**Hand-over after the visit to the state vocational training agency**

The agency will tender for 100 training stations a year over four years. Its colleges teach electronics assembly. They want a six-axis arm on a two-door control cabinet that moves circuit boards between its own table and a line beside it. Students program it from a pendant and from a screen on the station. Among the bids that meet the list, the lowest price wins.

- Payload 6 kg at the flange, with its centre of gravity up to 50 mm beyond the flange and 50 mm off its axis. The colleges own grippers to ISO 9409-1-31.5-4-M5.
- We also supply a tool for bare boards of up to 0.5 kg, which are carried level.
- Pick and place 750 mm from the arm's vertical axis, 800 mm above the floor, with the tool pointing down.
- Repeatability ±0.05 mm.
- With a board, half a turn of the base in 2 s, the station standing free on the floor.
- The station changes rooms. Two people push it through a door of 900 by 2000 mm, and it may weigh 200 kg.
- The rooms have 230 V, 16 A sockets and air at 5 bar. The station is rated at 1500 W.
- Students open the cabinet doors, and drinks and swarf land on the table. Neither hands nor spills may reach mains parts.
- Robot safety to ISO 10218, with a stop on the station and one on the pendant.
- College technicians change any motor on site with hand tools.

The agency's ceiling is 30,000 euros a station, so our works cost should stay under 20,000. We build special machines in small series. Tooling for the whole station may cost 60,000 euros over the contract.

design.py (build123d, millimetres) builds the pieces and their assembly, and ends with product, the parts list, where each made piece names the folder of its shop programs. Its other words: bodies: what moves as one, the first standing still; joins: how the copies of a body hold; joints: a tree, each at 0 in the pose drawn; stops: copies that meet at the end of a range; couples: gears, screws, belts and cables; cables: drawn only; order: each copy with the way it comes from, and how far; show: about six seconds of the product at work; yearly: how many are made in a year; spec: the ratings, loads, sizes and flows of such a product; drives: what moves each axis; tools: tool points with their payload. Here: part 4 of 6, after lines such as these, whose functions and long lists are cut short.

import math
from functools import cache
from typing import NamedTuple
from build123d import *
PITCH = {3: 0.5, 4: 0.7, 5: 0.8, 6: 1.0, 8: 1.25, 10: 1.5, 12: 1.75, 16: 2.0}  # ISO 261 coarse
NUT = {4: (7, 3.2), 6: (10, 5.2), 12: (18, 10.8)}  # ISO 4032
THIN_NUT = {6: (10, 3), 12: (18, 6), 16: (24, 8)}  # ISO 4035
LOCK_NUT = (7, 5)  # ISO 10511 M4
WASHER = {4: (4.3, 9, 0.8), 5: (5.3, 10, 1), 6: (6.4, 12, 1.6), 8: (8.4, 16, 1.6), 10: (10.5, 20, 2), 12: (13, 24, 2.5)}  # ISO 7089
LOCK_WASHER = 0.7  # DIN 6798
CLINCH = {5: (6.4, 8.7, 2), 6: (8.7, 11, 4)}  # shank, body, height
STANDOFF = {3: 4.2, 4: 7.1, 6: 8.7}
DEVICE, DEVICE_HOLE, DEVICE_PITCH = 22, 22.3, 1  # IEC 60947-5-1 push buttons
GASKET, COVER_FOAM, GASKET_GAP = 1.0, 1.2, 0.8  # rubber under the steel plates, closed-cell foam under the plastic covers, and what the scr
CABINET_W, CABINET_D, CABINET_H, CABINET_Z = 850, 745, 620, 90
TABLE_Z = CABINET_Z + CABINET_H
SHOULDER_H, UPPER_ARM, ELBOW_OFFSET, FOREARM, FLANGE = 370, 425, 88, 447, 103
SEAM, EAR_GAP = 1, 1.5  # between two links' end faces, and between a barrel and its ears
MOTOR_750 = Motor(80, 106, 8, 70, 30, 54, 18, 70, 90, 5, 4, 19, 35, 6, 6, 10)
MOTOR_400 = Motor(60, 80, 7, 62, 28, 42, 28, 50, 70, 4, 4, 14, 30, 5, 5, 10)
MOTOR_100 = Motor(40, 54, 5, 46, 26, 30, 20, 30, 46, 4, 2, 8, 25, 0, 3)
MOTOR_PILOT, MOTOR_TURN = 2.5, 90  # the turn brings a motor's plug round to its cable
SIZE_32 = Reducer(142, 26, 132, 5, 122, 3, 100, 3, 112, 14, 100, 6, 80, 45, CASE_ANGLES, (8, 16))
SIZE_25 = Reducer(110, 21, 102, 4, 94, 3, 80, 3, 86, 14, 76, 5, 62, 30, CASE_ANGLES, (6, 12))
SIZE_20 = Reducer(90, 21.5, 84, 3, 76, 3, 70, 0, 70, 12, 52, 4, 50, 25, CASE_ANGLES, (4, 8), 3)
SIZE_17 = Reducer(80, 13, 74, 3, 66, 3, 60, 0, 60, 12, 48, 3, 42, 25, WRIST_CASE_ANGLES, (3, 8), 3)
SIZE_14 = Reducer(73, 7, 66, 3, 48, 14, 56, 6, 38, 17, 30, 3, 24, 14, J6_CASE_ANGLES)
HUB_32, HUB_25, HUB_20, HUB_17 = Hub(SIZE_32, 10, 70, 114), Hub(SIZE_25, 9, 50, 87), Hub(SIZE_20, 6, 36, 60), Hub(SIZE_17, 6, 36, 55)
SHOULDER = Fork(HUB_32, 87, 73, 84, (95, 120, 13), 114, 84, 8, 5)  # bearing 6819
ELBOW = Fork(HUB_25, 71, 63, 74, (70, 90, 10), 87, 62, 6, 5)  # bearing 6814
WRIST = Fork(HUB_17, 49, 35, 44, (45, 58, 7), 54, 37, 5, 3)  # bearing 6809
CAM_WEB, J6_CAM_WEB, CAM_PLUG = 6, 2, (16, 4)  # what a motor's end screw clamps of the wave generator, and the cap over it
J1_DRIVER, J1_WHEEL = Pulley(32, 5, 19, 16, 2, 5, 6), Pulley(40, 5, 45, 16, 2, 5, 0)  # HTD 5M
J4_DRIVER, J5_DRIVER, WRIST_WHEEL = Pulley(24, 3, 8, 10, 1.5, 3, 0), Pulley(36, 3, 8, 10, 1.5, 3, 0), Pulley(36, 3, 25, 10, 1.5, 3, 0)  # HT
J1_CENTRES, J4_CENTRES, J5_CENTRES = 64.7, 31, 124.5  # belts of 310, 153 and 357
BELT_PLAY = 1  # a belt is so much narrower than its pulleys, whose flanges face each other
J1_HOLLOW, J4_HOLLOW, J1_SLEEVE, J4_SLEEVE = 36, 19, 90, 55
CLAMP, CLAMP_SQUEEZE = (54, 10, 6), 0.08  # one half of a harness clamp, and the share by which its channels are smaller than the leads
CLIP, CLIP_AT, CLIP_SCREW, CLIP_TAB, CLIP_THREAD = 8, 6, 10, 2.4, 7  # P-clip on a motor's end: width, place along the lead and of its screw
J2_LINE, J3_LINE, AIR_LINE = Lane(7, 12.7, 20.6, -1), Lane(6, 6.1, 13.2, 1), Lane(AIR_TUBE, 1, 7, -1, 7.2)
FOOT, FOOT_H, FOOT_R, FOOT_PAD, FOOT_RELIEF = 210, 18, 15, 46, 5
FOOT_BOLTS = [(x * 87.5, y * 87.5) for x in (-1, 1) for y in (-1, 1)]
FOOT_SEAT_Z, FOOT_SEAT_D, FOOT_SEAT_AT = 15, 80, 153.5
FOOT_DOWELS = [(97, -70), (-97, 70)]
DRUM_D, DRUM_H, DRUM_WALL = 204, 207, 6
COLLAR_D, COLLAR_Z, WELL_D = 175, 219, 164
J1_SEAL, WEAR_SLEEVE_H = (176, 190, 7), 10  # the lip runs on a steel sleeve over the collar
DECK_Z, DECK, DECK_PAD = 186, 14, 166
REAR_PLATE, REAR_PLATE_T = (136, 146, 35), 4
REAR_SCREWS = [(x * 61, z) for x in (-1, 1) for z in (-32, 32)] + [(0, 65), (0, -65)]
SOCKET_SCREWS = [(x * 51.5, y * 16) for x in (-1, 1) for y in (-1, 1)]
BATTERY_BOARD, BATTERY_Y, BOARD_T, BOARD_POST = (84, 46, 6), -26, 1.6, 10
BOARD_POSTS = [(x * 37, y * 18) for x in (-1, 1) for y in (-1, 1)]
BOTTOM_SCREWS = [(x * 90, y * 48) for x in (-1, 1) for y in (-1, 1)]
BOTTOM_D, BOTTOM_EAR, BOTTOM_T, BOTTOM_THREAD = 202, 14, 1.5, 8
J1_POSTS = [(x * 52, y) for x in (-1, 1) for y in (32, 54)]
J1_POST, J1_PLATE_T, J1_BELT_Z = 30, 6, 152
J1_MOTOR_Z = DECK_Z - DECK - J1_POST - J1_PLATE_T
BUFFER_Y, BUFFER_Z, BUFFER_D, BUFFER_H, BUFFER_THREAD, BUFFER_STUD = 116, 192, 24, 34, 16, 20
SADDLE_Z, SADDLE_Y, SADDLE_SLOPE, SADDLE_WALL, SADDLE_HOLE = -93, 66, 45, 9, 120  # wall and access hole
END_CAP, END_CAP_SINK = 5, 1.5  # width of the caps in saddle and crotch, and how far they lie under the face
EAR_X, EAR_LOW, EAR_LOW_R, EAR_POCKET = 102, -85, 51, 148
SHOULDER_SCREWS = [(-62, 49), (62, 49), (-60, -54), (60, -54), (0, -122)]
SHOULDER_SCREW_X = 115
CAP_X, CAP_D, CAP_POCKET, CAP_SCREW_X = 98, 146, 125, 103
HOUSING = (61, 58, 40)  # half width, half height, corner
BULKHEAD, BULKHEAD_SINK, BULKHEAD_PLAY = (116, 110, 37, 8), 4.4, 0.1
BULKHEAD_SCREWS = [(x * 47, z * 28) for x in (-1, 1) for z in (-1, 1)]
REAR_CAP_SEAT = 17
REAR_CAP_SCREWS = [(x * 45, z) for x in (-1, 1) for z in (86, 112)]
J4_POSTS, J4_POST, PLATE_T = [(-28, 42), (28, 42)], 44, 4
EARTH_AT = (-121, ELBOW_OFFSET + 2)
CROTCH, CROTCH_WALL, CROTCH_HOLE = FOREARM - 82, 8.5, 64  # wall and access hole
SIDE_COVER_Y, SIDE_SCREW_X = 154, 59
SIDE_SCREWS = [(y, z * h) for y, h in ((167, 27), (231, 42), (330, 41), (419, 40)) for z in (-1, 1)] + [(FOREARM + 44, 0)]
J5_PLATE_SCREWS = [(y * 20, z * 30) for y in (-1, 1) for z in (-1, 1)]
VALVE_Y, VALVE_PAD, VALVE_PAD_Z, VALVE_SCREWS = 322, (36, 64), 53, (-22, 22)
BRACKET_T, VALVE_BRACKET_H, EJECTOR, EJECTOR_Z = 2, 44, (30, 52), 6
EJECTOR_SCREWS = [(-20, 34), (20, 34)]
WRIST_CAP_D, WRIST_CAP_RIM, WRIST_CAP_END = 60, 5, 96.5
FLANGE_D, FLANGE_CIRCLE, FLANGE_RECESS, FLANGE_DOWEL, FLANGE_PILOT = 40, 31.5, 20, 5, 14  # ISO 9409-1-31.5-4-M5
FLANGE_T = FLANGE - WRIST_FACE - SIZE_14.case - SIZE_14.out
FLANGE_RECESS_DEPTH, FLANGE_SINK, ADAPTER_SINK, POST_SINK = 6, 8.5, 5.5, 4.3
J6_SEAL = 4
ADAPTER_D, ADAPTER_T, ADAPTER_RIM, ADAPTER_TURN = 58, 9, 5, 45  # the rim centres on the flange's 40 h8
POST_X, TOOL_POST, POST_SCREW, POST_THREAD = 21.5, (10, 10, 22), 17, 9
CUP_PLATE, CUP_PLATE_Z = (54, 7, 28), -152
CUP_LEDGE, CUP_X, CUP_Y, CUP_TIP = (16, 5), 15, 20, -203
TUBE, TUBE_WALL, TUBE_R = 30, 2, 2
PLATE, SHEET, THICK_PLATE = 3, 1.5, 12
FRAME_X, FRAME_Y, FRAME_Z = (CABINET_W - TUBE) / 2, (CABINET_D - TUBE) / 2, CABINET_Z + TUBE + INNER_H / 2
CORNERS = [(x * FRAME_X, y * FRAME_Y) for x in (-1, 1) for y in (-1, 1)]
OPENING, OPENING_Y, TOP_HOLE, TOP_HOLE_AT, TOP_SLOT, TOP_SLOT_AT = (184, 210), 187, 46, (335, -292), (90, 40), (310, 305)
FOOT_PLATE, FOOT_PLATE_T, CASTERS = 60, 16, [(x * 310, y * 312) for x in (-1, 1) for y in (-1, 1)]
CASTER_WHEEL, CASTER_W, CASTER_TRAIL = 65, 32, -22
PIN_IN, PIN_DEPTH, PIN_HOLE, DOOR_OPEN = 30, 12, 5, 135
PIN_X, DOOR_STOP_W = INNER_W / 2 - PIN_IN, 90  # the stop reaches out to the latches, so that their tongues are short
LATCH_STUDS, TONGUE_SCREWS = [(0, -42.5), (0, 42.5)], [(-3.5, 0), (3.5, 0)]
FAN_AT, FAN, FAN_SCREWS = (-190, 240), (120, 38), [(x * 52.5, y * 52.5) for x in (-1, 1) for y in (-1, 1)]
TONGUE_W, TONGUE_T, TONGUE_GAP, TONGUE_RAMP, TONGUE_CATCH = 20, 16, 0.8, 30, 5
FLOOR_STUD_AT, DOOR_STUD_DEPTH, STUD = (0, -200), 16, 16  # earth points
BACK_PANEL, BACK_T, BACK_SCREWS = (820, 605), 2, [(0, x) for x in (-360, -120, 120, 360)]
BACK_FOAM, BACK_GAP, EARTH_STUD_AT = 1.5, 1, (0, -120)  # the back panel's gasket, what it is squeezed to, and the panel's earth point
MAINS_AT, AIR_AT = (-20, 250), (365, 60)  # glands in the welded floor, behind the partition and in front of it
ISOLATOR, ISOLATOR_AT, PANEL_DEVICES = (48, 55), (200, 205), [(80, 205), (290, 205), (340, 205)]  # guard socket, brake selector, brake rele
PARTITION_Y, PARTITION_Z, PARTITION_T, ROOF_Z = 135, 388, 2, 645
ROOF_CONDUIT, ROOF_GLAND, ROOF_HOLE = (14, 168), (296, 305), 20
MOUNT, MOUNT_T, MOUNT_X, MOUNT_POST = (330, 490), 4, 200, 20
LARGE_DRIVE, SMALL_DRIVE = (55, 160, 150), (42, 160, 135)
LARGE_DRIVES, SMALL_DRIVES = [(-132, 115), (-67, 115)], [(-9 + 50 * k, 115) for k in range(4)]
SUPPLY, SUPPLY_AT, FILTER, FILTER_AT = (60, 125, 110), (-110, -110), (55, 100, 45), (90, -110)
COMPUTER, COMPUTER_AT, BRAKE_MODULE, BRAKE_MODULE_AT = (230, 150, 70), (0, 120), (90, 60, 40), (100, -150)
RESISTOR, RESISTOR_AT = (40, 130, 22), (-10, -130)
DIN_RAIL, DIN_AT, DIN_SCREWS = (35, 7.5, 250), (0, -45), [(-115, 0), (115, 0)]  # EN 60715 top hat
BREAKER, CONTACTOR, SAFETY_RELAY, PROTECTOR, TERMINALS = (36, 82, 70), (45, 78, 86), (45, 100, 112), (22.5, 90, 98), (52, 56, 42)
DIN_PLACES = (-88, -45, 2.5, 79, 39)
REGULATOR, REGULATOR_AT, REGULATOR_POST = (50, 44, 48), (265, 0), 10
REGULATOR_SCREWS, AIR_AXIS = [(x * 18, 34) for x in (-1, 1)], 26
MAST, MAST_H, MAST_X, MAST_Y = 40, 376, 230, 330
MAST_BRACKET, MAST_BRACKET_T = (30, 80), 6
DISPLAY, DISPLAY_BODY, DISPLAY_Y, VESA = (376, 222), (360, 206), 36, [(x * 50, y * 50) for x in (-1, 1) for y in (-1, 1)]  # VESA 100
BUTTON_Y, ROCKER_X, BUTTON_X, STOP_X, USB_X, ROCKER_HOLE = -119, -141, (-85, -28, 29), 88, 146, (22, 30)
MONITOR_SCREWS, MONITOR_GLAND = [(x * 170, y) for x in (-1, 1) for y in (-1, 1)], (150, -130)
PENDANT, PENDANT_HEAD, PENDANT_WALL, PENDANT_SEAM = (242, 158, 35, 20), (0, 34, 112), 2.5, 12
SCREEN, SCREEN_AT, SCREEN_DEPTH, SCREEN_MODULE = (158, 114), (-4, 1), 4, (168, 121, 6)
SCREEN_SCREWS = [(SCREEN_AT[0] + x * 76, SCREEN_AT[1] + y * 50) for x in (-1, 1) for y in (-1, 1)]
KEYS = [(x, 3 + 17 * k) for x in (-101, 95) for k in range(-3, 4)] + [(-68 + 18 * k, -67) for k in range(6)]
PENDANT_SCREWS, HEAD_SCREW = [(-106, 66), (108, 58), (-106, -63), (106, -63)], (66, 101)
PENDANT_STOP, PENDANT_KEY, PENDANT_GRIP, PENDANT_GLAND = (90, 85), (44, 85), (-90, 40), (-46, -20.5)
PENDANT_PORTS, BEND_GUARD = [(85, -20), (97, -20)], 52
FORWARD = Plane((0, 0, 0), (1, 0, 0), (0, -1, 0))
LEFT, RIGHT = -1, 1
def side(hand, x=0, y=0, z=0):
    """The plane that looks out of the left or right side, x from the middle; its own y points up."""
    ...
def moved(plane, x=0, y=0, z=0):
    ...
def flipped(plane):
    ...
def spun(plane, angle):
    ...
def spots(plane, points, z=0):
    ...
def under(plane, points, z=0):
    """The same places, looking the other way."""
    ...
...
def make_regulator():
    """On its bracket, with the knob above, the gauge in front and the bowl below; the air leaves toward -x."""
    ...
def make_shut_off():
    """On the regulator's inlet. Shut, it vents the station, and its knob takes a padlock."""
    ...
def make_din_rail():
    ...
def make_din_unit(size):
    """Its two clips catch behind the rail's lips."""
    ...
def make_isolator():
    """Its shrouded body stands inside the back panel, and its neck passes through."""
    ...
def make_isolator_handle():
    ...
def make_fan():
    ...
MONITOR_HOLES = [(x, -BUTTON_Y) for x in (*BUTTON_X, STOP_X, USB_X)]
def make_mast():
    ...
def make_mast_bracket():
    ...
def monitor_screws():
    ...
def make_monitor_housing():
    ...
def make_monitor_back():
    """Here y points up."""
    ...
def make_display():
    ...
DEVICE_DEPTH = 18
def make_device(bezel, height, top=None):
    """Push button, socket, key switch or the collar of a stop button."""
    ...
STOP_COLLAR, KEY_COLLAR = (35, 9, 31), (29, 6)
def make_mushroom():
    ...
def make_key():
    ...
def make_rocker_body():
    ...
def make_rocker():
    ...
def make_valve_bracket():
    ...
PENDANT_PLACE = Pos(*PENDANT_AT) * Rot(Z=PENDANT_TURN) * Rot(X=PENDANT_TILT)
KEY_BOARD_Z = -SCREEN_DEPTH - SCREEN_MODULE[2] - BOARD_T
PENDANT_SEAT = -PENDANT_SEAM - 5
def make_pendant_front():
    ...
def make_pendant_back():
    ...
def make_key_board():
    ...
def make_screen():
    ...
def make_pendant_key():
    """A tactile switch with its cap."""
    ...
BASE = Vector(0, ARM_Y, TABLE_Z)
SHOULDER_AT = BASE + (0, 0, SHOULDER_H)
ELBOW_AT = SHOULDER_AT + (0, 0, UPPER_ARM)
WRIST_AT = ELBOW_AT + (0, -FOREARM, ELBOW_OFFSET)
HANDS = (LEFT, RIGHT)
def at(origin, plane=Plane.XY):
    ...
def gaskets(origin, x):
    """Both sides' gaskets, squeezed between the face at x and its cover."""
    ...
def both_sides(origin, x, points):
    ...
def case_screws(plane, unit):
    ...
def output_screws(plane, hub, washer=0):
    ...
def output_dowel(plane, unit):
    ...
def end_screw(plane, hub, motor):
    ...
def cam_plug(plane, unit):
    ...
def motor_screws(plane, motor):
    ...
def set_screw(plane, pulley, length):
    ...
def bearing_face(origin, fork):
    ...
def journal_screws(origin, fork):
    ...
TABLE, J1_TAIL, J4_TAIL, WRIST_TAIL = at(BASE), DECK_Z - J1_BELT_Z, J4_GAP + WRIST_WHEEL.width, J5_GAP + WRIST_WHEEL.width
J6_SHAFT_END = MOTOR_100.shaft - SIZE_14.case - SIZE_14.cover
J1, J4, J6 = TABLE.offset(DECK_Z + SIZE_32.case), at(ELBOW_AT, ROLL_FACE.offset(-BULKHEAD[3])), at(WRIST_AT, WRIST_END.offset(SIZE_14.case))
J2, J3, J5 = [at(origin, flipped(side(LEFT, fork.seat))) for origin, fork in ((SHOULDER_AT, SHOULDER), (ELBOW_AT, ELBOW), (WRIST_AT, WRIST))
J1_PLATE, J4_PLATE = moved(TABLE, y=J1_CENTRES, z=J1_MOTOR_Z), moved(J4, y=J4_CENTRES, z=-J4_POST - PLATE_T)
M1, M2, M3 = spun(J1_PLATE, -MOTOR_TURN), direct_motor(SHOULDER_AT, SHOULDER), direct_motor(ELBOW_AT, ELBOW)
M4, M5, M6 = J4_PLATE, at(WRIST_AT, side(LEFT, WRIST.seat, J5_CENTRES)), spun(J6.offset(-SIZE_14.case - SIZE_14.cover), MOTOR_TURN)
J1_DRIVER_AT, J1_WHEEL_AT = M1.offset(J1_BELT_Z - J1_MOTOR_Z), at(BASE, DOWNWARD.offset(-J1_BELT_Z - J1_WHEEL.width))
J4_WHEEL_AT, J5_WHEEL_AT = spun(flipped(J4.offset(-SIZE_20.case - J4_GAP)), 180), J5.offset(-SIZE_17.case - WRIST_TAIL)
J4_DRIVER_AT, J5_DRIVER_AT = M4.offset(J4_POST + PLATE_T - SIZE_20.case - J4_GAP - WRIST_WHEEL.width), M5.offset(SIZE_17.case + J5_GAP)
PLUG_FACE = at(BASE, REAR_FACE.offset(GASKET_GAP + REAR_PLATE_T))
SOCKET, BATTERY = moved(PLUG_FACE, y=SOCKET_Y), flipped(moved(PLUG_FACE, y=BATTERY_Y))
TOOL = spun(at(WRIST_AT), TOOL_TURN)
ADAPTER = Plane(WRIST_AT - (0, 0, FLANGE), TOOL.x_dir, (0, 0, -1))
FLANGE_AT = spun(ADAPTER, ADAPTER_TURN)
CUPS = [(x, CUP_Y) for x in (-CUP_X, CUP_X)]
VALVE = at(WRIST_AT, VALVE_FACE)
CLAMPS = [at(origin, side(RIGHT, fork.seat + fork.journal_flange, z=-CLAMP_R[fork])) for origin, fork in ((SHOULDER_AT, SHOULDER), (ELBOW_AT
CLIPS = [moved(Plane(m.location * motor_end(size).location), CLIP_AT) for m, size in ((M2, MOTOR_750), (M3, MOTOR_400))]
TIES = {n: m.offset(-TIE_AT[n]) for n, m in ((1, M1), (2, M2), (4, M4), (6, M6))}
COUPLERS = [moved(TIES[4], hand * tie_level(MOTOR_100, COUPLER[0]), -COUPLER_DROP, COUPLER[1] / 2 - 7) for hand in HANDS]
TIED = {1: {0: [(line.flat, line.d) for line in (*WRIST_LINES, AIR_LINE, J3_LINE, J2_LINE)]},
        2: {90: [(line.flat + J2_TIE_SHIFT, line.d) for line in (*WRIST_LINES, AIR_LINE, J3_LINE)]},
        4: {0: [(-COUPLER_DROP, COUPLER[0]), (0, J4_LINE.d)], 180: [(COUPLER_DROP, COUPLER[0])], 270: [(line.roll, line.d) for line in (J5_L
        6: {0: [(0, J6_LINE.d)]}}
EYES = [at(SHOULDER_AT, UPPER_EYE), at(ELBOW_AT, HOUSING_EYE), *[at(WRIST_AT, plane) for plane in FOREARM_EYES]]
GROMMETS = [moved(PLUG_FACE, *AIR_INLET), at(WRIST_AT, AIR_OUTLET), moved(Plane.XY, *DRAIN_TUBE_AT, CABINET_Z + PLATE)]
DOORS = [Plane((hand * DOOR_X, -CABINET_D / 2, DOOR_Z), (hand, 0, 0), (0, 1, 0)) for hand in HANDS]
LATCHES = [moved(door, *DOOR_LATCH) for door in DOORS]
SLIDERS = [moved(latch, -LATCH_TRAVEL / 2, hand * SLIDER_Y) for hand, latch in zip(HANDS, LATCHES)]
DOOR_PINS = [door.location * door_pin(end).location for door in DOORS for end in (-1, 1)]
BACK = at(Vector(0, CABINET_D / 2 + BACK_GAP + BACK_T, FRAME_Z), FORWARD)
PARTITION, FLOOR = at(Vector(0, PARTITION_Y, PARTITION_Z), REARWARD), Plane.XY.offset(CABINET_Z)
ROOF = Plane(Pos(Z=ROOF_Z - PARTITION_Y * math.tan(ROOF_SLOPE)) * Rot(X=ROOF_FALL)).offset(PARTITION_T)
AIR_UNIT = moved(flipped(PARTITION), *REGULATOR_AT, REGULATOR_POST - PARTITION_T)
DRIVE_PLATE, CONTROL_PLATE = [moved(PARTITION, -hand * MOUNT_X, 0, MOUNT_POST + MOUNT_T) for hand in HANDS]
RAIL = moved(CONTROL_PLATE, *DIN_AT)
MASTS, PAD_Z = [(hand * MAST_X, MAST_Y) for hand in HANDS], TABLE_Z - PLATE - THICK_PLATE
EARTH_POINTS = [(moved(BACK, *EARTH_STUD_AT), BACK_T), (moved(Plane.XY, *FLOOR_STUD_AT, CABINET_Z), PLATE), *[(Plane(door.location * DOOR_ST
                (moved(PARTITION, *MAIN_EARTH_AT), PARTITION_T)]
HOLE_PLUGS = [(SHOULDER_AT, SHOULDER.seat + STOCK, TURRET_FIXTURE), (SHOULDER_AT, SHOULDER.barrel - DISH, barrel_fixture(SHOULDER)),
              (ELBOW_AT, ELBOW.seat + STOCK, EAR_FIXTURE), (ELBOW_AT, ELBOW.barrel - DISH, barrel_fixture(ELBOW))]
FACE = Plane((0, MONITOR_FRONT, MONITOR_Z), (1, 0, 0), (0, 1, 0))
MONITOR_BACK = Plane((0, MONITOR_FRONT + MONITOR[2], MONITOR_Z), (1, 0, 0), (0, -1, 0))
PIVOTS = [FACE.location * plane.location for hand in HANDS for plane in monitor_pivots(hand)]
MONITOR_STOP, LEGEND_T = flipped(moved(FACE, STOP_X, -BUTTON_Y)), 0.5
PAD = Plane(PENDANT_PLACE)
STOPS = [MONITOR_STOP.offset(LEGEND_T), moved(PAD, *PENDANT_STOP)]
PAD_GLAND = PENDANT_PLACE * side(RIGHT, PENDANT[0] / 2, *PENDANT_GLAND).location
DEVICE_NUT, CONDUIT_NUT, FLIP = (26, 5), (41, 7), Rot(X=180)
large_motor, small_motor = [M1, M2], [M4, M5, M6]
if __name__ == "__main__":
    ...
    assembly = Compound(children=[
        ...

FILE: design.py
        flipped(moved(ROOF, *ROOF_CONDUIT, -PARTITION_T)) * make_nut(32, *CONDUIT_NUT),  # Conduit nut-1
        Pos(0, 0, TABLE_Z - PLATE) * make_top(),  # Top-1
        Pos(0, OPENING_Y, TABLE_Z) * make_edge_guard(),  # Edge guard-1
        Pos(0, 0, CABINET_Z) * make_floor(),  # Floor-1
        *[Pos(x, y, CABINET_Z - FOOT_PLATE_T) * Rot(Z=turn) * make_foot_plate() for (x, y), turn in zip(CORNERS, (180, 90, 270, 0))],  # Foot plate
        *[flipped(side(hand, CABINET_W / 2, 0, FRAME_Z)) * make_side_panel() for hand in HANDS],  # Side panel
        *[Pos(x, y) * make_levelling_foot() for x, y in CORNERS],  # Levelling foot
        *[Pos(x, y) * make_foot_pad() for x, y in CORNERS],  # Foot pad
        *[Pos(x, y, CABINET_Z - FOOT_PLATE_T - THIN_NUT[16][1]) * make_nut(16, *THIN_NUT[16]) for x, y in CORNERS],  # Foot nut
        *[Pos(x, y) * make_caster_fork() for x, y in CASTERS],  # Caster fork
        *[side(RIGHT, x, y + CASTER_TRAIL, CASTER_WHEEL / 2) * make_caster_wheel() for x, y in CASTERS],  # Caster wheel
        *[Pos(x, y, CABINET_Z + PLATE) * make_washer(12) for x, y in CASTERS],  # Caster washer
        *[Pos(x, y, CABINET_Z + PLATE + WASHER[12][2]) * make_nut(12, *NUT[12]) for x, y in CASTERS],  # Caster nut
        Pos(*FAN_AT, CABINET_Z + PLATE) * make_fan(),  # Fan-1
        *[p * make_screw(4, 50) for p in under(Plane.XY, shifted(FAN_SCREWS, FAN_AT), CABINET_Z)],  # Fan screw
        *[p * make_nut(4, *LOCK_NUT) for p in spots(Plane.XY, shifted(FAN_SCREWS, FAN_AT), CABINET_Z + PLATE + FAN[1])],  # Fan nut
        # doors
        *[door * make_door() for door in DOORS],  # Door
        *[p * make_clinch_nut(6) for p in DOOR_PINS],  # Door nut
        *[p * Pos(Z=CLINCH[6][2]) * make_hinge_pin() for p in DOOR_PINS],  # Hinge pin
        *[Pos(hand * PIN_X, PIN_DEPTH - CABINET_D / 2, CABINET_Z + TUBE) * make_washer(5) for hand in HANDS],  # Door washer
        LATCHES[0] * make_latch(LEFT),  # Left latch-1
        SLIDERS[0] * make_latch_slider(),  # Left slider-1
        LATCHES[1] * make_latch(RIGHT),  # Right latch-1
        SLIDERS[1] * make_latch_slider(),  # Right slider-1
        *[slider.offset(TONGUE_Z) * make_latch_tongue() for slider in SLIDERS],  # Latch tongue
        *[p * make_screw(3, 25) for slider in SLIDERS for p in spots(slider, TONGUE_SCREWS, TONGUE_Z + TONGUE_T)],  # Tongue screw
        *[p * make_nut(4, *NUT[4]) for latch in LATCHES for p in spots(latch, LATCH_STUDS, SHEET)],  # Latch nut
        # back panel and controls
        BACK * make_back_panel(),  # Back panel-1
        BACK.offset(BACK_T + (BACK_GAP - BACK_FOAM) / 2) * make_back_gasket(),  # Back gasket-1
        *[p * make_rivet_nut() for p in under(BACK, PANEL_SCREWS, BACK_T + BACK_GAP)],  # Rivet nut
        *[p * make_button_screw(4, 12) for p in under(BACK, PANEL_SCREWS)],  # Back panel screw
        *[p * make_pin(STANDOFF[6], 0, MOUNT_POST, 6) for p in spots(PARTITION, MOUNT_POSTS)],  # Plate standoff
        *[plane * make_pin(6, 0, STUD) for plane, t in EARTH_POINTS],  # Earth stud
        *[plane.offset(t) * make_pin(11, 0, LOCK_WASHER, WASHER[6][0]) for plane, t in EARTH_POINTS],  # Earth washer
        *[plane.offset(t + LOCK_WASHER) * make_nut(6, *NUT[6]) for plane, t in EARTH_POINTS],  # Earth nut
        *[p * make_gland(16, 8) for p in under(FLOOR, [MAINS_AT, AIR_AT]) + under(MONITOR_BACK, [MONITOR_GLAND]) + spots(ROOF, [ROOF_GLAND])],  # Gland
        *[p * make_nut(16, *THIN_NUT[16]) for p in spots(FLOOR, [MAINS_AT, AIR_AT], PLATE) + spots(MONITOR_BACK, [MONITOR_GLAND], SHEET) + under(ROOF, [ROOF_GLAND], -PARTITION_T)],  # Gland nut
        DRIVE_PLATE.offset(-MOUNT_T) * make_mounting_plate(DRIVE_SCREWS),  # Drive plate-1
        CONTROL_PLATE.offset(-MOUNT_T) * make_mounting_plate(CONTROL_SCREWS + RAIL_SCREWS),  # Control plate-1
        *[p * make_screw(6, 12) for p in spots(PARTITION, MOUNT_POSTS, MOUNT_POST + MOUNT_T)],  # Plate screw
        *[p * make_unit(LARGE_DRIVE, 8) for p in spots(DRIVE_PLATE, LARGE_DRIVES)],  # Servo drive 750 W
        *[p * make_unit(SMALL_DRIVE, 6) for p in spots(DRIVE_PLATE, SMALL_DRIVES)],  # Servo drive 400 W
        moved(DRIVE_PLATE, *SUPPLY_AT) * make_unit(SUPPLY),  # Power supply-1
        moved(DRIVE_PLATE, *FILTER_AT) * make_unit(FILTER),  # Mains filter-1
        moved(CONTROL_PLATE, *COMPUTER_AT) * make_unit(COMPUTER, 6),  # Computer-1
        moved(DRIVE_PLATE, *RESISTOR_AT) * make_unit(RESISTOR),  # Braking resistor-1
        moved(CONTROL_PLATE, *BRAKE_MODULE_AT) * make_unit(BRAKE_MODULE),  # Brake diode module-1
        *[p * make_pin(STANDOFF[4], 0, REGULATOR_POST, 4) for p in spots(AIR_UNIT, REGULATOR_SCREWS, -REGULATOR_POST)],  # Regulator standoff
        AIR_UNIT * make_regulator(),  # Air regulator-1
        AIR_UNIT * make_shut_off(),  # Shut-off valve-1
        *[p * make_screw(4, 8) for p in spots(AIR_UNIT, REGULATOR_SCREWS, LUG_T)],  # Regulator screw
        *[p * make_screw(4, 6) for p in spots(DRIVE_PLATE, DRIVE_SCREWS, LUG_T) + spots(CONTROL_PLATE, CONTROL_SCREWS, LUG_T)],  # Unit screw
        RAIL * make_din_rail(),  # DIN rail-1
        *[p * make_button_screw(4, 6) for p in spots(RAIL, DIN_SCREWS, 1)],  # Rail screw
        moved(RAIL, DIN_PLACES[0]) * make_din_unit(BREAKER),  # Breaker-1
        moved(RAIL, DIN_PLACES[1]) * make_din_unit(CONTACTOR),  # Contactor-1
        moved(RAIL, DIN_PLACES[2]) * make_din_unit(SAFETY_RELAY),  # Safety relay-1
        moved(RAIL, DIN_PLACES[3]) * make_din_unit(TERMINALS),  # Terminal block-1
        moved(RAIL, DIN_PLACES[4]) * make_din_unit(PROTECTOR),  # Circuit protector-1
        moved(BACK, *ISOLATOR_AT, BACK_T) * make_isolator(),  # Isolator-1
        flipped(moved(BACK, *ISOLATOR_AT)) * make_isolator_handle(),  # Isolator handle-1
        flipped(moved(BACK, *PANEL_DEVICES[0])) * make_device(28, 12),  # Guard socket-1
        flipped(moved(BACK, *PANEL_DEVICES[1])) * make_device(*KEY_COLLAR),  # Brake selector-1
        flipped(moved(BACK, *PANEL_DEVICES[1])) * make_key(),  # Brake knob-1
        flipped(moved(BACK, *PANEL_DEVICES[2])) * make_device(29, 10),  # Brake release-1
        *[p * make_nut(DEVICE, *DEVICE_NUT) for p in spots(BACK, PANEL_DEVICES, BACK_T)],  # Panel device nut
        # monitor
        *[p * make_mast() for p in spots(Plane.XY, MASTS, TABLE_Z)],  # Mast
        *[p * make_washer(8) for p in under(Plane.XY, MASTS, PAD_Z)],  # Mast washer
        *[p * make_screw(8, 35) for p in under(Plane.XY, MASTS, PAD_Z - WASHER[8][2])],  # Mast screw
        *[p * make_screw(8, 25) for p in spots(Plane.XY, MASTS, TABLE_Z + MAST_H + MAST_BRACKET_T)],  # Mast bracket screw
        *[Pos(x, y, TABLE_Z + MAST_H) * Rot(Z=180 * (x > 0)) * make_mast_bracket() for x, y in MASTS],  # Mast bracket
        FACE * make_monitor_housing(),  # Monitor housing-1
        *[p * make_clinch_nut(5) for p in PIVOTS],  # Monitor nut
        *[p * FLIP * Pos(Z=SHEET + MAST_BRACKET_T) * make_screw(5, 10) for p in PIVOTS],  # Monitor screw
        MONITOR_BACK * make_monitor_back(),  # Monitor back-1
        *[FACE.location * plane.location * make_tapping_screw(6.5) for plane in monitor_screws()],  # Monitor back screw
        moved(FACE, y=-DISPLAY_Y) * make_display(),  # Display-1
        *[p * make_button_screw(4, 8) for p in under(MONITOR_BACK, shifted(VESA, (0, DISPLAY_Y)))],  # Display screw
        flipped(moved(FACE, ROCKER_X, -BUTTON_Y)) * make_rocker_body(),  # Power switch-1
        flipped(moved(FACE, ROCKER_X, -BUTTON_Y)) * make_rocker(),  # Rocker-1
        *[p * make_device(25, 3) for p in under(FACE, [(x, -BUTTON_Y) for x in BUTTON_X])],  # Push button
        flipped(moved(FACE, USB_X, -BUTTON_Y)) * make_device(28, 5),  # USB socket-1
        MONITOR_STOP * make_pin(48, 0, LEGEND_T, DEVICE_HOLE),  # Stop legend-1
        *[plane * make_device(*STOP_COLLAR) for plane in STOPS],  # Stop switch
        *[plane * make_mushroom() for plane in STOPS],  # Stop button
        *[p * make_nut(DEVICE, *DEVICE_NUT) for p in spots(FACE, MONITOR_HOLES, SHEET)],  # Monitor device nut
        # pendant
        PAD * make_pendant_front(),  # Pendant front-1
        PAD * make_pendant_back(),  # Pendant back-1
        PAD.offset(KEY_BOARD_Z) * make_key_board(),  # Key board-1

        *[p * make_pendant_key() for p in spots(PAD, KEYS, KEY_BOARD_Z + BOARD_T)],  # Key
        moved(PAD, *SCREEN_AT, KEY_BOARD_Z + BOARD_T) * make_screen(),  # Pendant screen-1
        *[p * make_button_screw(3, 6) for p in under(PAD, SCREEN_SCREWS, KEY_BOARD_Z)],  # Screen screw
        *[p * make_tapping_screw(13) for p in under(PAD, PENDANT_SCREWS + [HEAD_SCREW], PENDANT_SEAT)],  # Pendant screw
        moved(PAD, *PENDANT_KEY) * make_device(*KEY_COLLAR),  # Mode switch-1
        moved(PAD, *PENDANT_KEY) * make_key(),  # Mode knob-1
        flipped(moved(PAD, *PENDANT_GRIP, -PENDANT[2])) * make_device(25, 8),  # Enabling switch-1
        *[p * make_nut(DEVICE, *DEVICE_NUT) for p in under(PAD, [PENDANT_STOP, PENDANT_KEY], -PENDANT_WALL) + spots(PAD, [PENDANT_GRIP], PENDANT_WALL - PENDANT[2])],  # Pendant device nut
        PAD_GLAND * make_pendant_gland(),  # Pendant gland-1
        *[PENDANT_PLACE * p * make_hole_plug() for p in spots(FORWARD, PENDANT_PORTS, PENDANT[1] / 2)],  # Pendant port cap
        PAD_GLAND * FLIP * Pos(Z=PENDANT_WALL) * make_nut(12, 16, 4),  # Pendant gland nut-1
        # base
        TABLE * make_base(),  # Base-1
        moved(TABLE, *FOOT_DOWELS[0], -13) * make_pin(6, 0, 20),  # Base dowel-1
        Plane(moved(TABLE, *FOOT_DOWELS[1], -13).origin, (*FOOT_DOWELS[1], 0), (0, 0, 1)) * make_diamond_pin(),  # Diamond pin-1
        *[p * make_washer(10) for p in spots(TABLE, FOOT_BOLTS, FOOT_SEAT_Z)],  # Base washer
        *[p * make_screw(10, 35) for p in spots(TABLE, FOOT_BOLTS, FOOT_SEAT_Z + WASHER[10][2])],  # Base bolt
        TABLE.offset(FOOT_RELIEF - (GASKET + GASKET_GAP) / 2) * make_bottom_gasket(),  # Bottom gasket-1
        TABLE.offset(FOOT_RELIEF - GASKET_GAP - BOTTOM_T) * make_bottom_plate(),  # Bottom plate-1
        *[p * make_button_screw(4, 8) for p in under(TABLE, BOTTOM_SCREWS, FOOT_RELIEF - GASKET_GAP - BOTTOM_T)],  # Bottom plate screw
        at(BASE, REAR_FACE.offset((GASKET_GAP - GASKET) / 2)) * make_rear_gasket(),  # Rear gasket-1
        PLUG_FACE.offset(-REAR_PLATE_T) * make_rear_plate(),  # Rear plate-1
        *[p * make_button_screw(4, 12) for p in spots(PLUG_FACE, REAR_SCREWS)],  # Rear plate screw
        SOCKET * make_base_socket(),  # Base socket-1
        SOCKET * make_base_plug(),  # Base plug-1
        *[p * make_screw(4, 8) for p in spots(SOCKET, SOCKET_SCREWS, 4)],  # Socket screw
        *[p * make_pin(STANDOFF[3], 0, BOARD_POST, 3) for p in spots(BATTERY, BOARD_POSTS)],  # Board standoff
        BATTERY.offset(BOARD_POST) * make_battery_board(),  # Battery board-1
        *[p * make_button_screw(3, 6) for p in spots(BATTERY, BOARD_POSTS, BOARD_POST + BOARD_T)],  # Board screw
        moved(TABLE, 0, BUFFER_Y, BUFFER_Z) * make_buffer(),  # Buffer-1
        *[p * make_hole_plug() for holes in HOLE_PLUGS for p in both_sides(*holes)],  # Hole plug
        # motors
        *[m * make_stator(MOTOR_750) for m in large_motor],  # Stator 750 W
        *[m * make_rotor(MOTOR_750) for m in large_motor],  # Rotor 750 W
        *[m * make_brake(MOTOR_750) for m in large_motor],  # Brake 750 W
        *[m * make_encoder(MOTOR_750) for m in large_motor],  # Encoder 750 W
        M3 * make_stator(MOTOR_400),  # Stator 400 W-1
        M3 * make_rotor(MOTOR_400),  # Rotor 400 W-1
        M3 * make_brake(MOTOR_400),  # Brake 400 W-1
        M3 * make_encoder(MOTOR_400),  # Encoder 400 W-1
        *[m * make_stator(MOTOR_100) for m in small_motor],  # Stator 100 W
        *[m * make_rotor(MOTOR_100) for m in small_motor],  # Rotor 100 W
        *[m * make_brake(MOTOR_100) for m in small_motor],  # Brake 100 W
        *[m * make_encoder(MOTOR_100) for m in small_motor],  # Encoder 100 W
        *[m.location * socket_face(size).location * make_plug() for m, size in zip((M1, M2, M3, M4, M5, M6), (MOTOR_750, MOTOR_750, MOTOR_400, *[MOTOR_100] * 3))],  # Motor plug
        TIES[1] * make_tie(MOTOR_750, TIED[1]),  # Large harness tie-1
        TIES[2] * make_tie(MOTOR_750, TIED[2]),  # J2 harness tie-1
        TIES[4] * make_tie(MOTOR_100, TIED[4]),  # Small harness tie-1
        TIES[6] * make_tie(MOTOR_100, TIED[6]),  # J6 lead tie-1
        *[plane * make_coupler() for plane in COUPLERS],  # In-line connector
        *[plane.location * Pos(Z=CLAMP[2]) * Rot(X=turn) * make_harness_clamp() for plane in CLAMPS for turn in (0, 180)],  # Harness clamp
        *[plane.offset(2 * CLAMP[2]) * make_button_screw(4, 20) for plane in CLAMPS],  # Harness clamp screw
        CLIPS[0] * make_clip(J2_LINE.d),  # J2 lead clip-1
        CLIPS[1] * make_clip(J3_LINE.d),  # J3 lead clip-1
        *[moved(plane, 0, CLIP_SCREW, CLIP_TAB) * make_button_screw(4, 8) for plane in CLIPS],  # Lead clip screw
        *[plane * make_eye() for plane in EYES],  # Cable eye
        *[plane * make_grommet() for plane in GROMMETS],  # Air grommet
        # J1
        J1 * make_reducer_case(SIZE_32),  # J1 reducer case-1
        spun(J1, 180) * make_reducer_output(SIZE_32),  # J1 reducer output-1
        output_dowel(spun(J1, 180), SIZE_32) * make_pin(SIZE_32.dowel[0], 0, SIZE_32.dowel[1]),  # J1 dowel-1
        J1 * make_wave_generator(SIZE_32, hollow=J1_HOLLOW, tail=J1_TAIL),  # J1 wave generator-1
        *[p * make_screw(5, 35) for p in spots(J1, case_holes(SIZE_32))],  # J1 case screw
        *[p * make_washer(6) for p in output_screws(J1, HUB_32)],  # J1 output washer
        *[p * make_screw(6, 25) for p in output_screws(J1, HUB_32, WASHER[6][2])],  # J1 output screw
        *[p * make_screw(5, 14) for p in motor_screws(M1, MOTOR_750)],  # J1 motor screw
        J1_PLATE * make_j1_plate(),  # J1 motor plate-1
        *[p * make_spacer(6, J1_POST) for p in under(TABLE, J1_POSTS, DECK_Z - DECK)],  # J1 spacer
        *[p * make_washer(6) for p in under(TABLE, J1_POSTS, J1_MOTOR_Z)],  # J1 plate washer
        *[p * make_screw(6, 16) for p in under(TABLE, J1_POSTS, J1_MOTOR_Z - WASHER[6][2])],  # J1 plate screw
        J1_DRIVER_AT * make_pulley(J1_DRIVER),  # J1 motor pulley-1
        set_screw(J1_DRIVER_AT, J1_DRIVER, 10) * make_pin(5, -10, 0),  # J1 motor pulley screw-1
        J1_WHEEL_AT * make_pulley(J1_WHEEL),  # J1 reducer pulley-1
        set_screw(J1_WHEEL_AT, J1_WHEEL, 6) * make_pin(5, -6, 0),  # J1 reducer pulley screw-1
        spun(TABLE.offset(J1_BELT_Z), 180) * make_belt(J1_DRIVER, J1_WHEEL, J1_CENTRES),  # J1 belt-1
        TABLE.offset(DRUM_H) * make_pin(J1_SEAL[0], 0, WEAR_SLEEVE_H, COLLAR_D - 0.04),  # J1 wear sleeve-1
        TABLE.offset(DRUM_H + SEAM) * make_seal(*J1_SEAL),  # J1 seal-1
        J1.offset(SIZE_32.out + HUB_32.web) * make_sleeve(HUB_32, J1_HOLLOW, J1_SLEEVE),  # J1 sleeve-1
        # turret and J2
        at(SHOULDER_AT) * make_turret(),  # Turret-1
        at(SHOULDER_AT, SADDLE.offset(-END_CAP_SINK)) * make_end_cap(SADDLE_HOLE, END_CAP),  # Saddle cap-1
        J2 * make_reducer_case(SIZE_32, closed=True),  # J2 reducer case-1
        J2 * make_reducer_output(SIZE_32),  # J2 reducer output-1
        spun(J2, 180) * make_wave_generator(SIZE_32, MOTOR_750, seat=shaft_end(HUB_32, MOTOR_750)),  # J2 wave generator-1
        end_screw(J2, HUB_32, MOTOR_750) * make_screw(6, 16),  # J2 end screw-1
        cam_plug(J2, SIZE_32) * make_end_cap(*CAM_PLUG),  # J2 reducer cap-1
        output_dowel(J2, SIZE_32) * make_pin(SIZE_32.dowel[0], 0, SIZE_32.dowel[1]),  # J2 dowel-1
        *[p * make_screw(5, 35) for p in case_screws(J2, SIZE_32)],  # J2 case screw
        *[p * make_washer(6) for p in output_screws(J2, HUB_32)],  # J2 output washer
        *[p * make_screw(6, 25) for p in output_screws(J2, HUB_32, WASHER[6][2])],  # J2 output screw
        *[p * make_screw(5, 16) for p in motor_screws(M2, MOTOR_750)],  # J2 motor screw
        J2.offset(SIZE_32.spigot) * make_seal(SIZE_32.out_d, SIZE_32.spigot_d, SHOULDER.seal),  # J2 seal-1
        bearing_face(SHOULDER_AT, SHOULDER) * make_bearing_ring(SHOULDER, True),  # J2 outer ring-1
        bearing_face(SHOULDER_AT, SHOULDER) * make_bearing_ring(SHOULDER, False),  # J2 inner ring-1
        at(SHOULDER_AT, side(RIGHT, SHOULDER.seat)) * make_journal(SHOULDER),  # J2 journal-1
        at(SHOULDER_AT, side(RIGHT, SHOULDER.seat)) * make_liner(SHOULDER),  # J2 liner-1
        *[p * make_screw(5, 16) for p in journal_screws(SHOULDER_AT, SHOULDER)],  # J2 journal screw
        *[plane * make_shoulder_gasket() for plane in gaskets(SHOULDER_AT, EAR_X)],  # Shoulder gasket
        *[spun(at(SHOULDER_AT), turn) * make_shoulder_cover() for turn in (180, 0)],  # Shoulder cover
        *[p * make_screw(4, 20) for p in both_sides(SHOULDER_AT, SHOULDER_SCREW_X, SHOULDER_SCREWS)],  # Shoulder cover screw
        # upper arm and J3
        at(SHOULDER_AT) * make_upper_arm(),  # Upper arm-1
        at(SHOULDER_AT, J3_STOP) * make_stop_pin(),  # J3 stop pin-1
        J3 * make_reducer_case(SIZE_25, closed=True),  # J3 reducer case-1
        J3 * make_reducer_output(SIZE_25),  # J3 reducer output-1
        spun(J3, 180) * make_wave_generator(SIZE_25, MOTOR_400, seat=shaft_end(HUB_25, MOTOR_400)),  # J3 wave generator-1
        end_screw(J3, HUB_25, MOTOR_400) * make_screw(5, 16),  # J3 end screw-1
        cam_plug(J3, SIZE_25) * make_end_cap(*CAM_PLUG),  # J3 reducer cap-1
        output_dowel(J3, SIZE_25) * make_pin(SIZE_25.dowel[0], 0, SIZE_25.dowel[1]),  # J3 dowel-1
        *[p * make_screw(4, 30) for p in case_screws(J3, SIZE_25)],  # J3 case screw
        *[p * make_washer(5) for p in output_screws(J3, HUB_25)],  # J3 output washer
        *[p * make_screw(5, 20) for p in output_screws(J3, HUB_25, WASHER[5][2])],  # J3 output screw
        *[p * make_screw(4, 14) for p in motor_screws(M3, MOTOR_400)],  # J3 motor screw
        J3.offset(SIZE_25.spigot) * make_seal(SIZE_25.out_d, SIZE_25.spigot_d, ELBOW.seal),  # J3 seal-1
        bearing_face(ELBOW_AT, ELBOW) * make_bearing_ring(ELBOW, True),  # J3 outer ring-1
        bearing_face(ELBOW_AT, ELBOW) * make_bearing_ring(ELBOW, False),  # J3 inner ring-1
        at(ELBOW_AT, side(RIGHT, ELBOW.seat)) * make_journal(ELBOW),  # J3 journal-1
        at(ELBOW_AT, side(RIGHT, ELBOW.seat)) * make_liner(ELBOW),  # J3 liner-1
        *[p * make_screw(4, 14) for p in journal_screws(ELBOW_AT, ELBOW)],  # J3 journal screw
        *[plane * make_elbow_gasket() for plane in gaskets(ELBOW_AT, CAP_X)],  # Elbow gasket
        at(SHOULDER_AT) * make_elbow_cap(LEFT),  # Left elbow cap-1
        at(SHOULDER_AT) * make_elbow_cap(RIGHT),  # Right elbow cap-1
        *[p * make_screw(4, 12) for p in both_sides(ELBOW_AT, CAP_SCREW_X, CAP_SCREWS)],  # Elbow cap screw
        # elbow housing and J4
        at(ELBOW_AT) * make_elbow_housing(),  # Elbow housing-1
        at(ELBOW_AT, side(LEFT, HOUSING[0], *EARTH_AT)) * make_button_screw(4, 6),  # Earth screw-1
        at(ELBOW_AT, REAR_CAP_FACE.offset((GASKET_GAP - COVER_FOAM) / 2)) * make_rear_cap_gasket(),  # Rear cap gasket-1
        at(ELBOW_AT) * make_rear_cap(),  # Rear cap-1
        *[p * make_screw(4, 25) for p in spots(at(ELBOW_AT, REAR_CAP_FACE), REAR_CAP_SCREWS, REAR_CAP_SEAT)],  # Rear cap screw
        at(ELBOW_AT, ROLL_FACE) * make_bulkhead(),  # Bulkhead-1
        *[p * make_screw(4, 12) for p in spots(at(ELBOW_AT, ROLL_FACE), BULKHEAD_SCREWS, -BULKHEAD_SINK)],  # Bulkhead screw
        J4 * make_reducer_case(SIZE_20),  # J4 reducer case-1
        J4 * make_reducer_output(SIZE_20),  # J4 reducer output-1
        output_dowel(J4, SIZE_20) * make_pin(SIZE_20.dowel[0], 0, SIZE_20.dowel[1]),  # J4 dowel-1
        J4 * make_wave_generator(SIZE_20, hollow=J4_HOLLOW, tail=J4_TAIL),  # J4 wave generator-1
        J4.offset(SIZE_20.spigot) * make_seal(SIZE_20.out_d, SIZE_20.spigot_d, WRIST.seal),  # J4 seal-1
        J4_DRIVER_AT * make_pulley(J4_DRIVER),  # Wrist motor pulley-1
        set_screw(J4_DRIVER_AT, J4_DRIVER, 6) * make_pin(3, -6, 0),  # Wrist motor pulley screw-1
        *[plane * make_pulley(WRIST_WHEEL) for plane in (J4_WHEEL_AT, J5_WHEEL_AT)],  # Wrist reducer pulley
        *[set_screw(plane, WRIST_WHEEL, 3) * make_pin(3, -3, 0) for plane in (J4_WHEEL_AT, J5_WHEEL_AT)],  # Wrist reducer pulley screw
        *[p * make_screw(3, 25) for p in case_screws(J4, SIZE_20)],  # J4 case screw
        *[p * make_screw(4, 14) for p in output_screws(J4, HUB_20)],  # J4 output screw
        *[p * make_screw(4, 10) for p in motor_screws(M4, MOTOR_100)],  # J4 motor screw
        J4_PLATE * make_j4_plate(),  # J4 motor plate-1
        *[p * make_spacer(4, J4_POST) for p in under(J4, J4_POSTS)],  # J4 spacer
        *[p * make_washer(4) for p in under(J4, J4_POSTS, -J4_POST - PLATE_T)],  # J4 plate washer
        *[p * make_screw(4, 12) for p in under(J4, J4_POSTS, -J4_POST - PLATE_T - WASHER[4][2])],  # J4 plate screw
        J4_WHEEL_AT * make_belt(J4_DRIVER, WRIST_WHEEL, J4_CENTRES),  # J4 belt-1
        J4.offset(SIZE_20.out + HUB_20.web) * make_sleeve(HUB_20, J4_HOLLOW, J4_SLEEVE),  # J4 sleeve-1
        # forearm and J5
        at(WRIST_AT) * make_forearm(),  # Forearm-1
        at(WRIST_AT, ALONG.offset(CROTCH - END_CAP_SINK)) * make_end_cap(CROTCH_HOLE, END_CAP),  # Crotch cap-1
        J5 * make_reducer_case(SIZE_17),  # Wrist reducer case-1
        J5 * make_reducer_output(SIZE_17),  # Wrist reducer output-1
        output_dowel(J5, SIZE_17) * make_pin(SIZE_17.dowel[0], 0, SIZE_17.dowel[1]),  # Wrist dowel-1
        J5 * make_wave_generator(SIZE_17, hollow=J4_HOLLOW, tail=WRIST_TAIL),  # Wrist wave generator-1
        J5.offset(SIZE_17.spigot) * make_seal(SIZE_17.out_d, SIZE_17.spigot_d, WRIST.seal),  # Wrist seal-1
        J5_DRIVER_AT * make_pulley(J5_DRIVER),  # J5 motor pulley-1
        set_screw(J5_DRIVER_AT, J5_DRIVER, 10) * make_pin(3, -10, 0),  # J5 motor pulley screw-1
        *[p * make_screw(3, 16) for p in case_screws(J5, SIZE_17)],  # J5 case screw
        *[p * make_screw(3, 12) for p in output_screws(J5, HUB_17)],  # J5 output screw
        *[p * make_screw(4, 10) for p in motor_screws(M5, MOTOR_100)],  # J5 motor screw
        M5 * make_j5_plate(),  # J5 motor plate-1
        *[p * make_washer(4) for p in spots(M5, J5_PLATE_SCREWS, PLATE_T)],  # J5 plate washer
        *[p * make_screw(4, 12) for p in spots(M5, J5_PLATE_SCREWS, PLATE_T + WASHER[4][2])],  # J5 plate screw
        spun(J5_WHEEL_AT, 90) * make_belt(J5_DRIVER, WRIST_WHEEL, J5_CENTRES),  # J5 belt-1
        bearing_face(WRIST_AT, WRIST) * make_bearing_ring(WRIST, True),  # J5 outer ring-1
        bearing_face(WRIST_AT, WRIST) * make_bearing_ring(WRIST, False),  # J5 inner ring-1
        at(WRIST_AT, side(RIGHT, WRIST.seat)) * make_journal(WRIST),  # J5 journal-1
        at(WRIST_AT, side(RIGHT, WRIST.seat)) * make_liner(WRIST),  # J5 liner-1
        *[p * make_screw(3, 12) for p in journal_screws(WRIST_AT, WRIST)],  # J5 journal screw
        *[plane * make_forearm_gasket() for plane in gaskets(WRIST_AT, WRIST.seat)],  # Forearm gasket
        *[Pos(WRIST_AT) * Rot(Y=turn) * make_forearm_cover() for turn in (180, 0)],  # Forearm cover
        *[p * make_screw(3, 20) for p in both_sides(WRIST_AT, SIDE_SCREW_X, lambda hand: forearm_side(hand, SIDE_SCREWS))],  # Forearm cover screw
        VALVE * make_valve_bracket(),  # Valve bracket-1
        *[p * make_button_screw(4, 10) for p in spots(VALVE, [(0, y) for y in VALVE_SCREWS], BRACKET_T)],  # Valve bracket screw
        VALVE.offset(EJECTOR_Z) * make_ejector(),  # Vacuum unit-1
        VALVE.offset(EJECTOR_Z) * make_ejector_display(),  # Vacuum display-1
        *[p * make_button_screw(4, 10) for p in spots(at(VALVE.origin, EJECTOR_SIDE), EJECTOR_SCREWS, BRACKET_T)],  # Vacuum unit screw
        # wrist and J6
        at(WRIST_AT) * make_wrist_body(),  # Wrist body-1
        J6 * make_reducer_case(SIZE_14, motor=MOTOR_100),  # J6 reducer case-1
        FLANGE_AT.offset(-FLANGE_T - SIZE_14.out) * make_reducer_output(SIZE_14),  # J6 reducer output-1
        spun(J6, MOTOR_TURN) * make_wave_generator(SIZE_14, MOTOR_100, seat=J6_SHAFT_END),  # J6 wave generator-1
        J6.offset(J6_SHAFT_END + J6_CAM_WEB) * make_screw(3, 8),  # J6 end screw-1
        *[p * make_screw(4, 10) for p in motor_screws(M6, MOTOR_100)],  # J6 motor screw
        J6 * make_wrist_cap(),  # Wrist cap-1
        *[p * make_screw(3, 20) for p in spots(J6, case_holes(SIZE_14), WRIST_CAP_RIM)],  # J6 case screw
        at(WRIST_AT).offset(1 - WRIST_CAP_END) * make_seal(FLANGE_D, SIZE_14.spigot_d, J6_SEAL),  # J6 seal-1
        FLANGE_AT * make_tool_flange(),  # Tool flange-1
        *[p * make_screw(3, 10) for p in spots(FLANGE_AT, output_holes(SIZE_14), -FLANGE_SINK)],  # Flange screw
        # vacuum tool
        spots(ADAPTER, ADAPTER_DOWEL, -6)[0] * make_pin(FLANGE_DOWEL, 0, 12),  # Tool dowel-1
        ADAPTER * make_tool_adapter(),  # Tool adapter-1
        *[p * make_screw(5, 14) for p in spots(ADAPTER, ADAPTER_SCREWS, ADAPTER_T - ADAPTER_SINK)],  # Adapter screw
        *[p * make_tool_post() for p in spots(TOOL, TOOL_POSTS, -FLANGE - ADAPTER_T)],  # Tool post
        *[p * make_screw(4, 12) for p in under(ADAPTER, TOOL_POSTS, POST_SINK)],  # Tool post screw
        moved(TOOL, 0, TOOL_POST[1] / 2, CUP_PLATE_Z) * make_cup_plate(),  # Cup plate-1
        *[TOOL.location * p * make_screw(4, 16) for p in spots(FORWARD, [(x, CUP_PLATE_Z + PLATE_SCREW_Z) for x, _ in TOOL_POSTS], TOOL_POST[1] / 2)],  # Cup plate screw

        *[p * make_cup_stem() for p in spots(TOOL, CUPS, CUP_PLATE_Z)],  # Cup stem
        *[p * make_nut(6, *THIN_NUT[6]) for z in (-THIN_NUT[6][1], CUP_LEDGE[1]) for p in spots(TOOL, CUPS, CUP_PLATE_Z + z)],  # Stem nut
        *[p * make_cup() for p in spots(TOOL, CUPS, CUP_PLATE_Z)],  # Suction cup
        *[p * make_elbow_fitting() for p in spots(TOOL, CUPS, CUP_PLATE_Z + STEM_TOP)],  # Elbow fitting
    ])


# ---------------------------------------------------------------- what the pieces are
WHITE, OFF_WHITE, BLACK = "#f1f3f2 paint", "#e2e6df paint", "black plastic"
CAST, BAR, MILD, SHEET_STEEL = "aluminium A356", "aluminium 6061-T6", "mild steel S235", "steel DC01"  # the foundry delivers the castings aged to T6


def made(material, finish, *names):
    return {name: {"folder": name.lower().replace(" ", "_"), "material": material, "finish": finish} for name in names}


def standard(size, *names):
    return {name: {"bought": size} for name in names}


def unit(name, material, finish, grams, *threads):
    return {"bought": name, "material": material, "finish": finish, "grams": grams, **({"threads": [t for group in threads for t in group]} if threads else {})}


def threads(plane, points, d, depth, male=False, pitch=None):
    return [{"male": male, "d": d, "pitch": pitch or PITCH[d], "from": xyz(plane, x, y), "to": xyz(plane, x, y, -depth)} for x, y in points]


def xyz(plane, x=0, y=0, z=0):
    return [round(v, 3) + 0 for v in plane.from_local_coords((x, y, z))]


def motor_parts(watts, motor, torque, grams):
    name = f"AC servo motor {watts} W 200 V {torque} Nm 3000/6000 rpm with 24 V brake and 17-bit absolute encoder"
    shares = (("Stator", "steel", "black paint", 0.52), ("Rotor", "steel", "steel", 0.2), ("Brake", "steel", "dark grey paint", 0.22), ("Encoder", "aluminium", "#a82420 paint", 0.06))
    parts = {f"{part} {watts} W": unit(name, material, finish, round(share * grams)) for part, material, finish, share in shares}
    parts[f"Rotor {watts} W"]["threads"] = threads(Plane.XY.offset(motor.shaft), CENTRE, motor.end_screw, 2.5 * motor.end_screw)
    if motor.socket:
        parts[f"Encoder {watts} W"]["threads"] = threads(motor_end(motor), [(CLIP_AT, CLIP_SCREW)], 4, CLIP_THREAD)
    return parts


def reducer_parts(prefix, size, text, grams, *case_threads):
    name = f"strain wave reducer {text}, greased and sealed, with crossed roller output bearing"
    return {f"{prefix} reducer case": unit(name, "steel", "steel", grams[0], *case_threads),
            f"{prefix} reducer output": unit(name, "steel", "steel", grams[1], threads(Plane.XY.offset(size.out), output_holes(size), size.out_screw, 2 * size.out_screw + 2)),
            f"{prefix} wave generator": unit(name, "steel", "steel", grams[2])}


def bearing_parts(joint, number, fork, grams):
    name = f"deep groove ball bearing {number}-2RS " + "x".join(map(str, fork.bearing))
    return {f"{joint} {ring_name} ring": unit(name, "steel", "steel", grams / 2) for ring_name in ("outer", "inner")}


def seal(sizes, grams):
    return unit(f"rotary lip seal {sizes} NBR", "rubber NBR", "black rubber", grams)


def timing_pulley(wheel, grams):
    tip, inner = tip_radius(wheel), key_top(wheel.bore, wheel.key) if wheel.key else wheel.bore / 2
    name = f"timing pulley HTD {wheel.teeth}-{wheel.pitch}M-{wheel.width - BELT_PLAY}, one flange, finished to a {wheel.bore} H7 bore"
    return unit(name, "aluminium", "aluminium", grams, threads(side(RIGHT, tip, z=wheel.width / 2), CENTRE, wheel.screw, tip - inner))


def spacer(size, length, grams):
    return unit(f"hexagon spacer M{size}x{length} male-female", "steel", "zinc steel", grams, threads(Plane.XY, CENTRE, size, 1.5 * size, True), threads(Plane.XY.offset(length), CENTRE, size, 2.5 * size))


def device(name, finish, grams):
    return unit(name, "PA6", finish, grams, threads(Plane.XY, CENTRE, DEVICE, DEVICE_DEPTH, True, DEVICE_PITCH))


CENTRE = [(0, 0)]
FOOT_NAME, CASTER_NAME = "levelling foot M16, 75 mm, with rubber pad", "swivel caster 65 mm, M12 stem, 120 kg"
STOP_NAME, ROCKER_NAME = "emergency stop button 22 mm, 2 NC, 24 V 3 A", "rocker switch 2-pole 250 V 16 A, snap-in"
MODE_NAME, SELECTOR_NAME = "mode selector switch 22 mm, 24 V, two safety contacts and one signal contact", "selector switch 22 mm, off and six positions, 24 V 2 A"
VACUUM_NAME = "vacuum ejector unit, 24 V 1 W valves, with digital vacuum switch"
CONNECTOR_NAME = "modular industrial connector 16B, 400 V: 6 contacts of 40 A, 24 of 10 A, 27 screened signal contacts and earth in clip-in modules; socket and locked hood"
AIR_UNIT_NAME = "air filter regulator G1/4, 0.05 to 0.85 MPa, with gauge, automatic drain and lockable shut-off valve"
RING_NUT = unit("ring nut M22x1", "PA6", BLACK, 2, threads(Plane.XY.offset(DEVICE_NUT[1]), CENTRE, DEVICE, DEVICE_NUT[1], pitch=DEVICE_PITCH))
PIECES = {
    **made(CAST, WHITE, "Base", "Turret", "Upper arm", "Elbow housing", "Forearm", "Wrist body"),
    **made("ABS", WHITE, "Shoulder cover", "Forearm cover"),
    **made("PA12", WHITE, "Left elbow cap", "Right elbow cap", "Rear cap"),
    **made("foam", "#c4c8c6 plastic", "Shoulder gasket", "Elbow gasket", "Rear cap gasket", "Forearm gasket"),
    **made("rubber NBR", "#c4c8c6 plastic", "Rear gasket", "Bottom gasket"),
    **made(BAR, "aluminium", "J2 journal", "J3 journal", "J5 journal", "Bulkhead"),
    **made("acetal (POM)", "white plastic", "J1 sleeve", "J4 sleeve", "J2 liner", "J3 liner", "J5 liner"),
    **made("PA12", "white plastic", "Harness clamp"),
    **made("foam", "black rubber", "Back gasket"),
    **made(MILD, "zinc steel", "J1 motor plate", "J4 motor plate", "J5 motor plate", "Latch tongue", "Drive plate", "Control plate"),
    **made(SHEET_STEEL, "zinc steel", "Bottom plate", "Valve bracket"),
    **made(MILD, WHITE, "Rear plate", "Mast bracket"),
    **made(BAR, WHITE, "Wrist cap"),
    **made("steel C45", "blackened steel", "Tool flange", "J3 stop pin"),
    **made(BAR, "#b8935a anodised aluminium", "Tool adapter"),
    **made(BAR, "#55554e anodised aluminium", "Tool post", "Cup plate"),
    **made(MILD, OFF_WHITE, "Upright", "Door rail", "Back rail", "Side rail", "Cross rail", "Arm beam", "Arm rail", "Centre post", "Support plate", "Mast pad", "Foot plate"),
    **made(SHEET_STEEL, OFF_WHITE, "Top", "Floor", "Side panel", "Back panel", "Door", "Door stop", "Partition", "Roof"),
    **made(SHEET_STEEL, WHITE, "Monitor housing", "Monitor back"),
    **made("aluminium 6063-T6", "aluminium", "Mast"),
    **made("PA12", "#66808c paint", "Pendant front", "Pendant back"),
    **made("FR4", "green plastic", "Key board", "Battery board"),
    **standard("ISO4762 M3x8", "J6 end screw"),
    **standard("ISO4762 M3x10", "Flange screw"),
    **standard("ISO4762 M3x12", "J5 output screw", "J5 journal screw"),
    **standard("ISO4762 M3x16", "J5 case screw"),
    **standard("ISO4762 M3x20", "J6 case screw", "Forearm cover screw"),
    **standard("ISO4762 M3x25", "J4 case screw", "Tongue screw"),
    **standard("ISO4762 M4x6", "Unit screw"),
    **standard("ISO4762 M4x8", "Socket screw", "Regulator screw"),
    **standard("ISO4762 M4x10", "J4 motor screw", "J5 motor screw", "J6 motor screw"),
    **standard("ISO4762 M4x12", "Elbow cap screw", "Bulkhead screw", "J4 plate screw", "J5 plate screw", "Tool post screw"),
    **standard("ISO4762 M4x14", "J3 motor screw", "J3 journal screw", "J4 output screw"),
    **standard("ISO4762 M4x16", "Cup plate screw"),
    **standard("ISO4762 M4x20", "Shoulder cover screw"),
    **standard("ISO4762 M4x25", "Rear cap screw"),
    **standard("ISO4762 M4x30", "J3 case screw"),
    **standard("ISO4762 M4x50", "Fan screw"),
    **standard("ISO4762 M5x10", "Monitor screw"),
    **standard("ISO4762 M5x14", "J1 motor screw", "Adapter screw"),
    **standard("ISO4762 M5x16", "J2 motor screw", "J2 journal screw", "J3 end screw"),
    **standard("ISO4762 M5x20", "J3 output screw"),
    **standard("ISO4762 M5x35", "J1 case screw", "J2 case screw"),
    **standard("ISO4762 M6x12", "Plate screw"),
    **standard("ISO4762 M6x16", "J1 plate screw", "J2 end screw"),
    **standard("ISO4762 M6x25", "J1 output screw", "J2 output screw"),
    **standard("ISO4762 M8x25", "Mast bracket screw"),
    **standard("ISO4762 M8x35", "Mast screw"),
    **standard("ISO4762 M10x35", "Base bolt"),
    **standard("ISO7380 M3x6", "Screen screw", "Board screw"),
    **standard("ISO7380 M4x6", "Rail screw", "Earth screw"),
    **standard("ISO7380 M4x8", "Display screw", "Bottom plate screw", "Lead clip screw"),
    **standard("ISO7380 M4x10", "Valve bracket screw", "Vacuum unit screw"),
    **standard("ISO7380 M4x12", "Rear plate screw", "Back panel screw"),
    **standard("ISO7380 M4x20", "Harness clamp screw"),
    **standard("ISO4026 M5x10", "J1 motor pulley screw"),
    **standard("ISO4026 M5x6", "J1 reducer pulley screw"),
    **standard("ISO4026 M3x10", "J5 motor pulley screw"),
    **standard("ISO4026 M3x6", "Wrist motor pulley screw"),
    **standard("ISO4026 M3x3", "Wrist reducer pulley screw"),
    **standard("TAPPING 2.9x6.5", "Monitor back screw"),
    **standard("TAPPING 2.9x13", "Pendant screw"),
    **standard("ISO7089 M4", "J4 plate washer", "J5 plate washer"),
    **standard("ISO7089 M5", "J3 output washer"),
    **standard("ISO7089 M6", "J1 plate washer", "J1 output washer", "J2 output washer"),
    **standard("ISO7089 M8", "Mast washer"),
    **standard("ISO7089 M10", "Base washer"),
    **standard("ISO7089 M12", "Caster washer"),
    **standard("NYLON M5", "Door washer"),
    **standard("ISO4032 M4", "Latch nut"),
    **standard("ISO4032 M6", "Earth nut"),
    **standard("ISO4032 M12", "Caster nut"),
    **standard("ISO10511 M4", "Fan nut"),
    **standard("ISO4035 M16", "Foot nut"),
    **standard("ISO4035 M12x1.5", "Partition gland nut"),
    **standard("ISO4035 M6", "Stem nut"),
    **standard("ISO4035 M16x1.5", "Gland nut"),
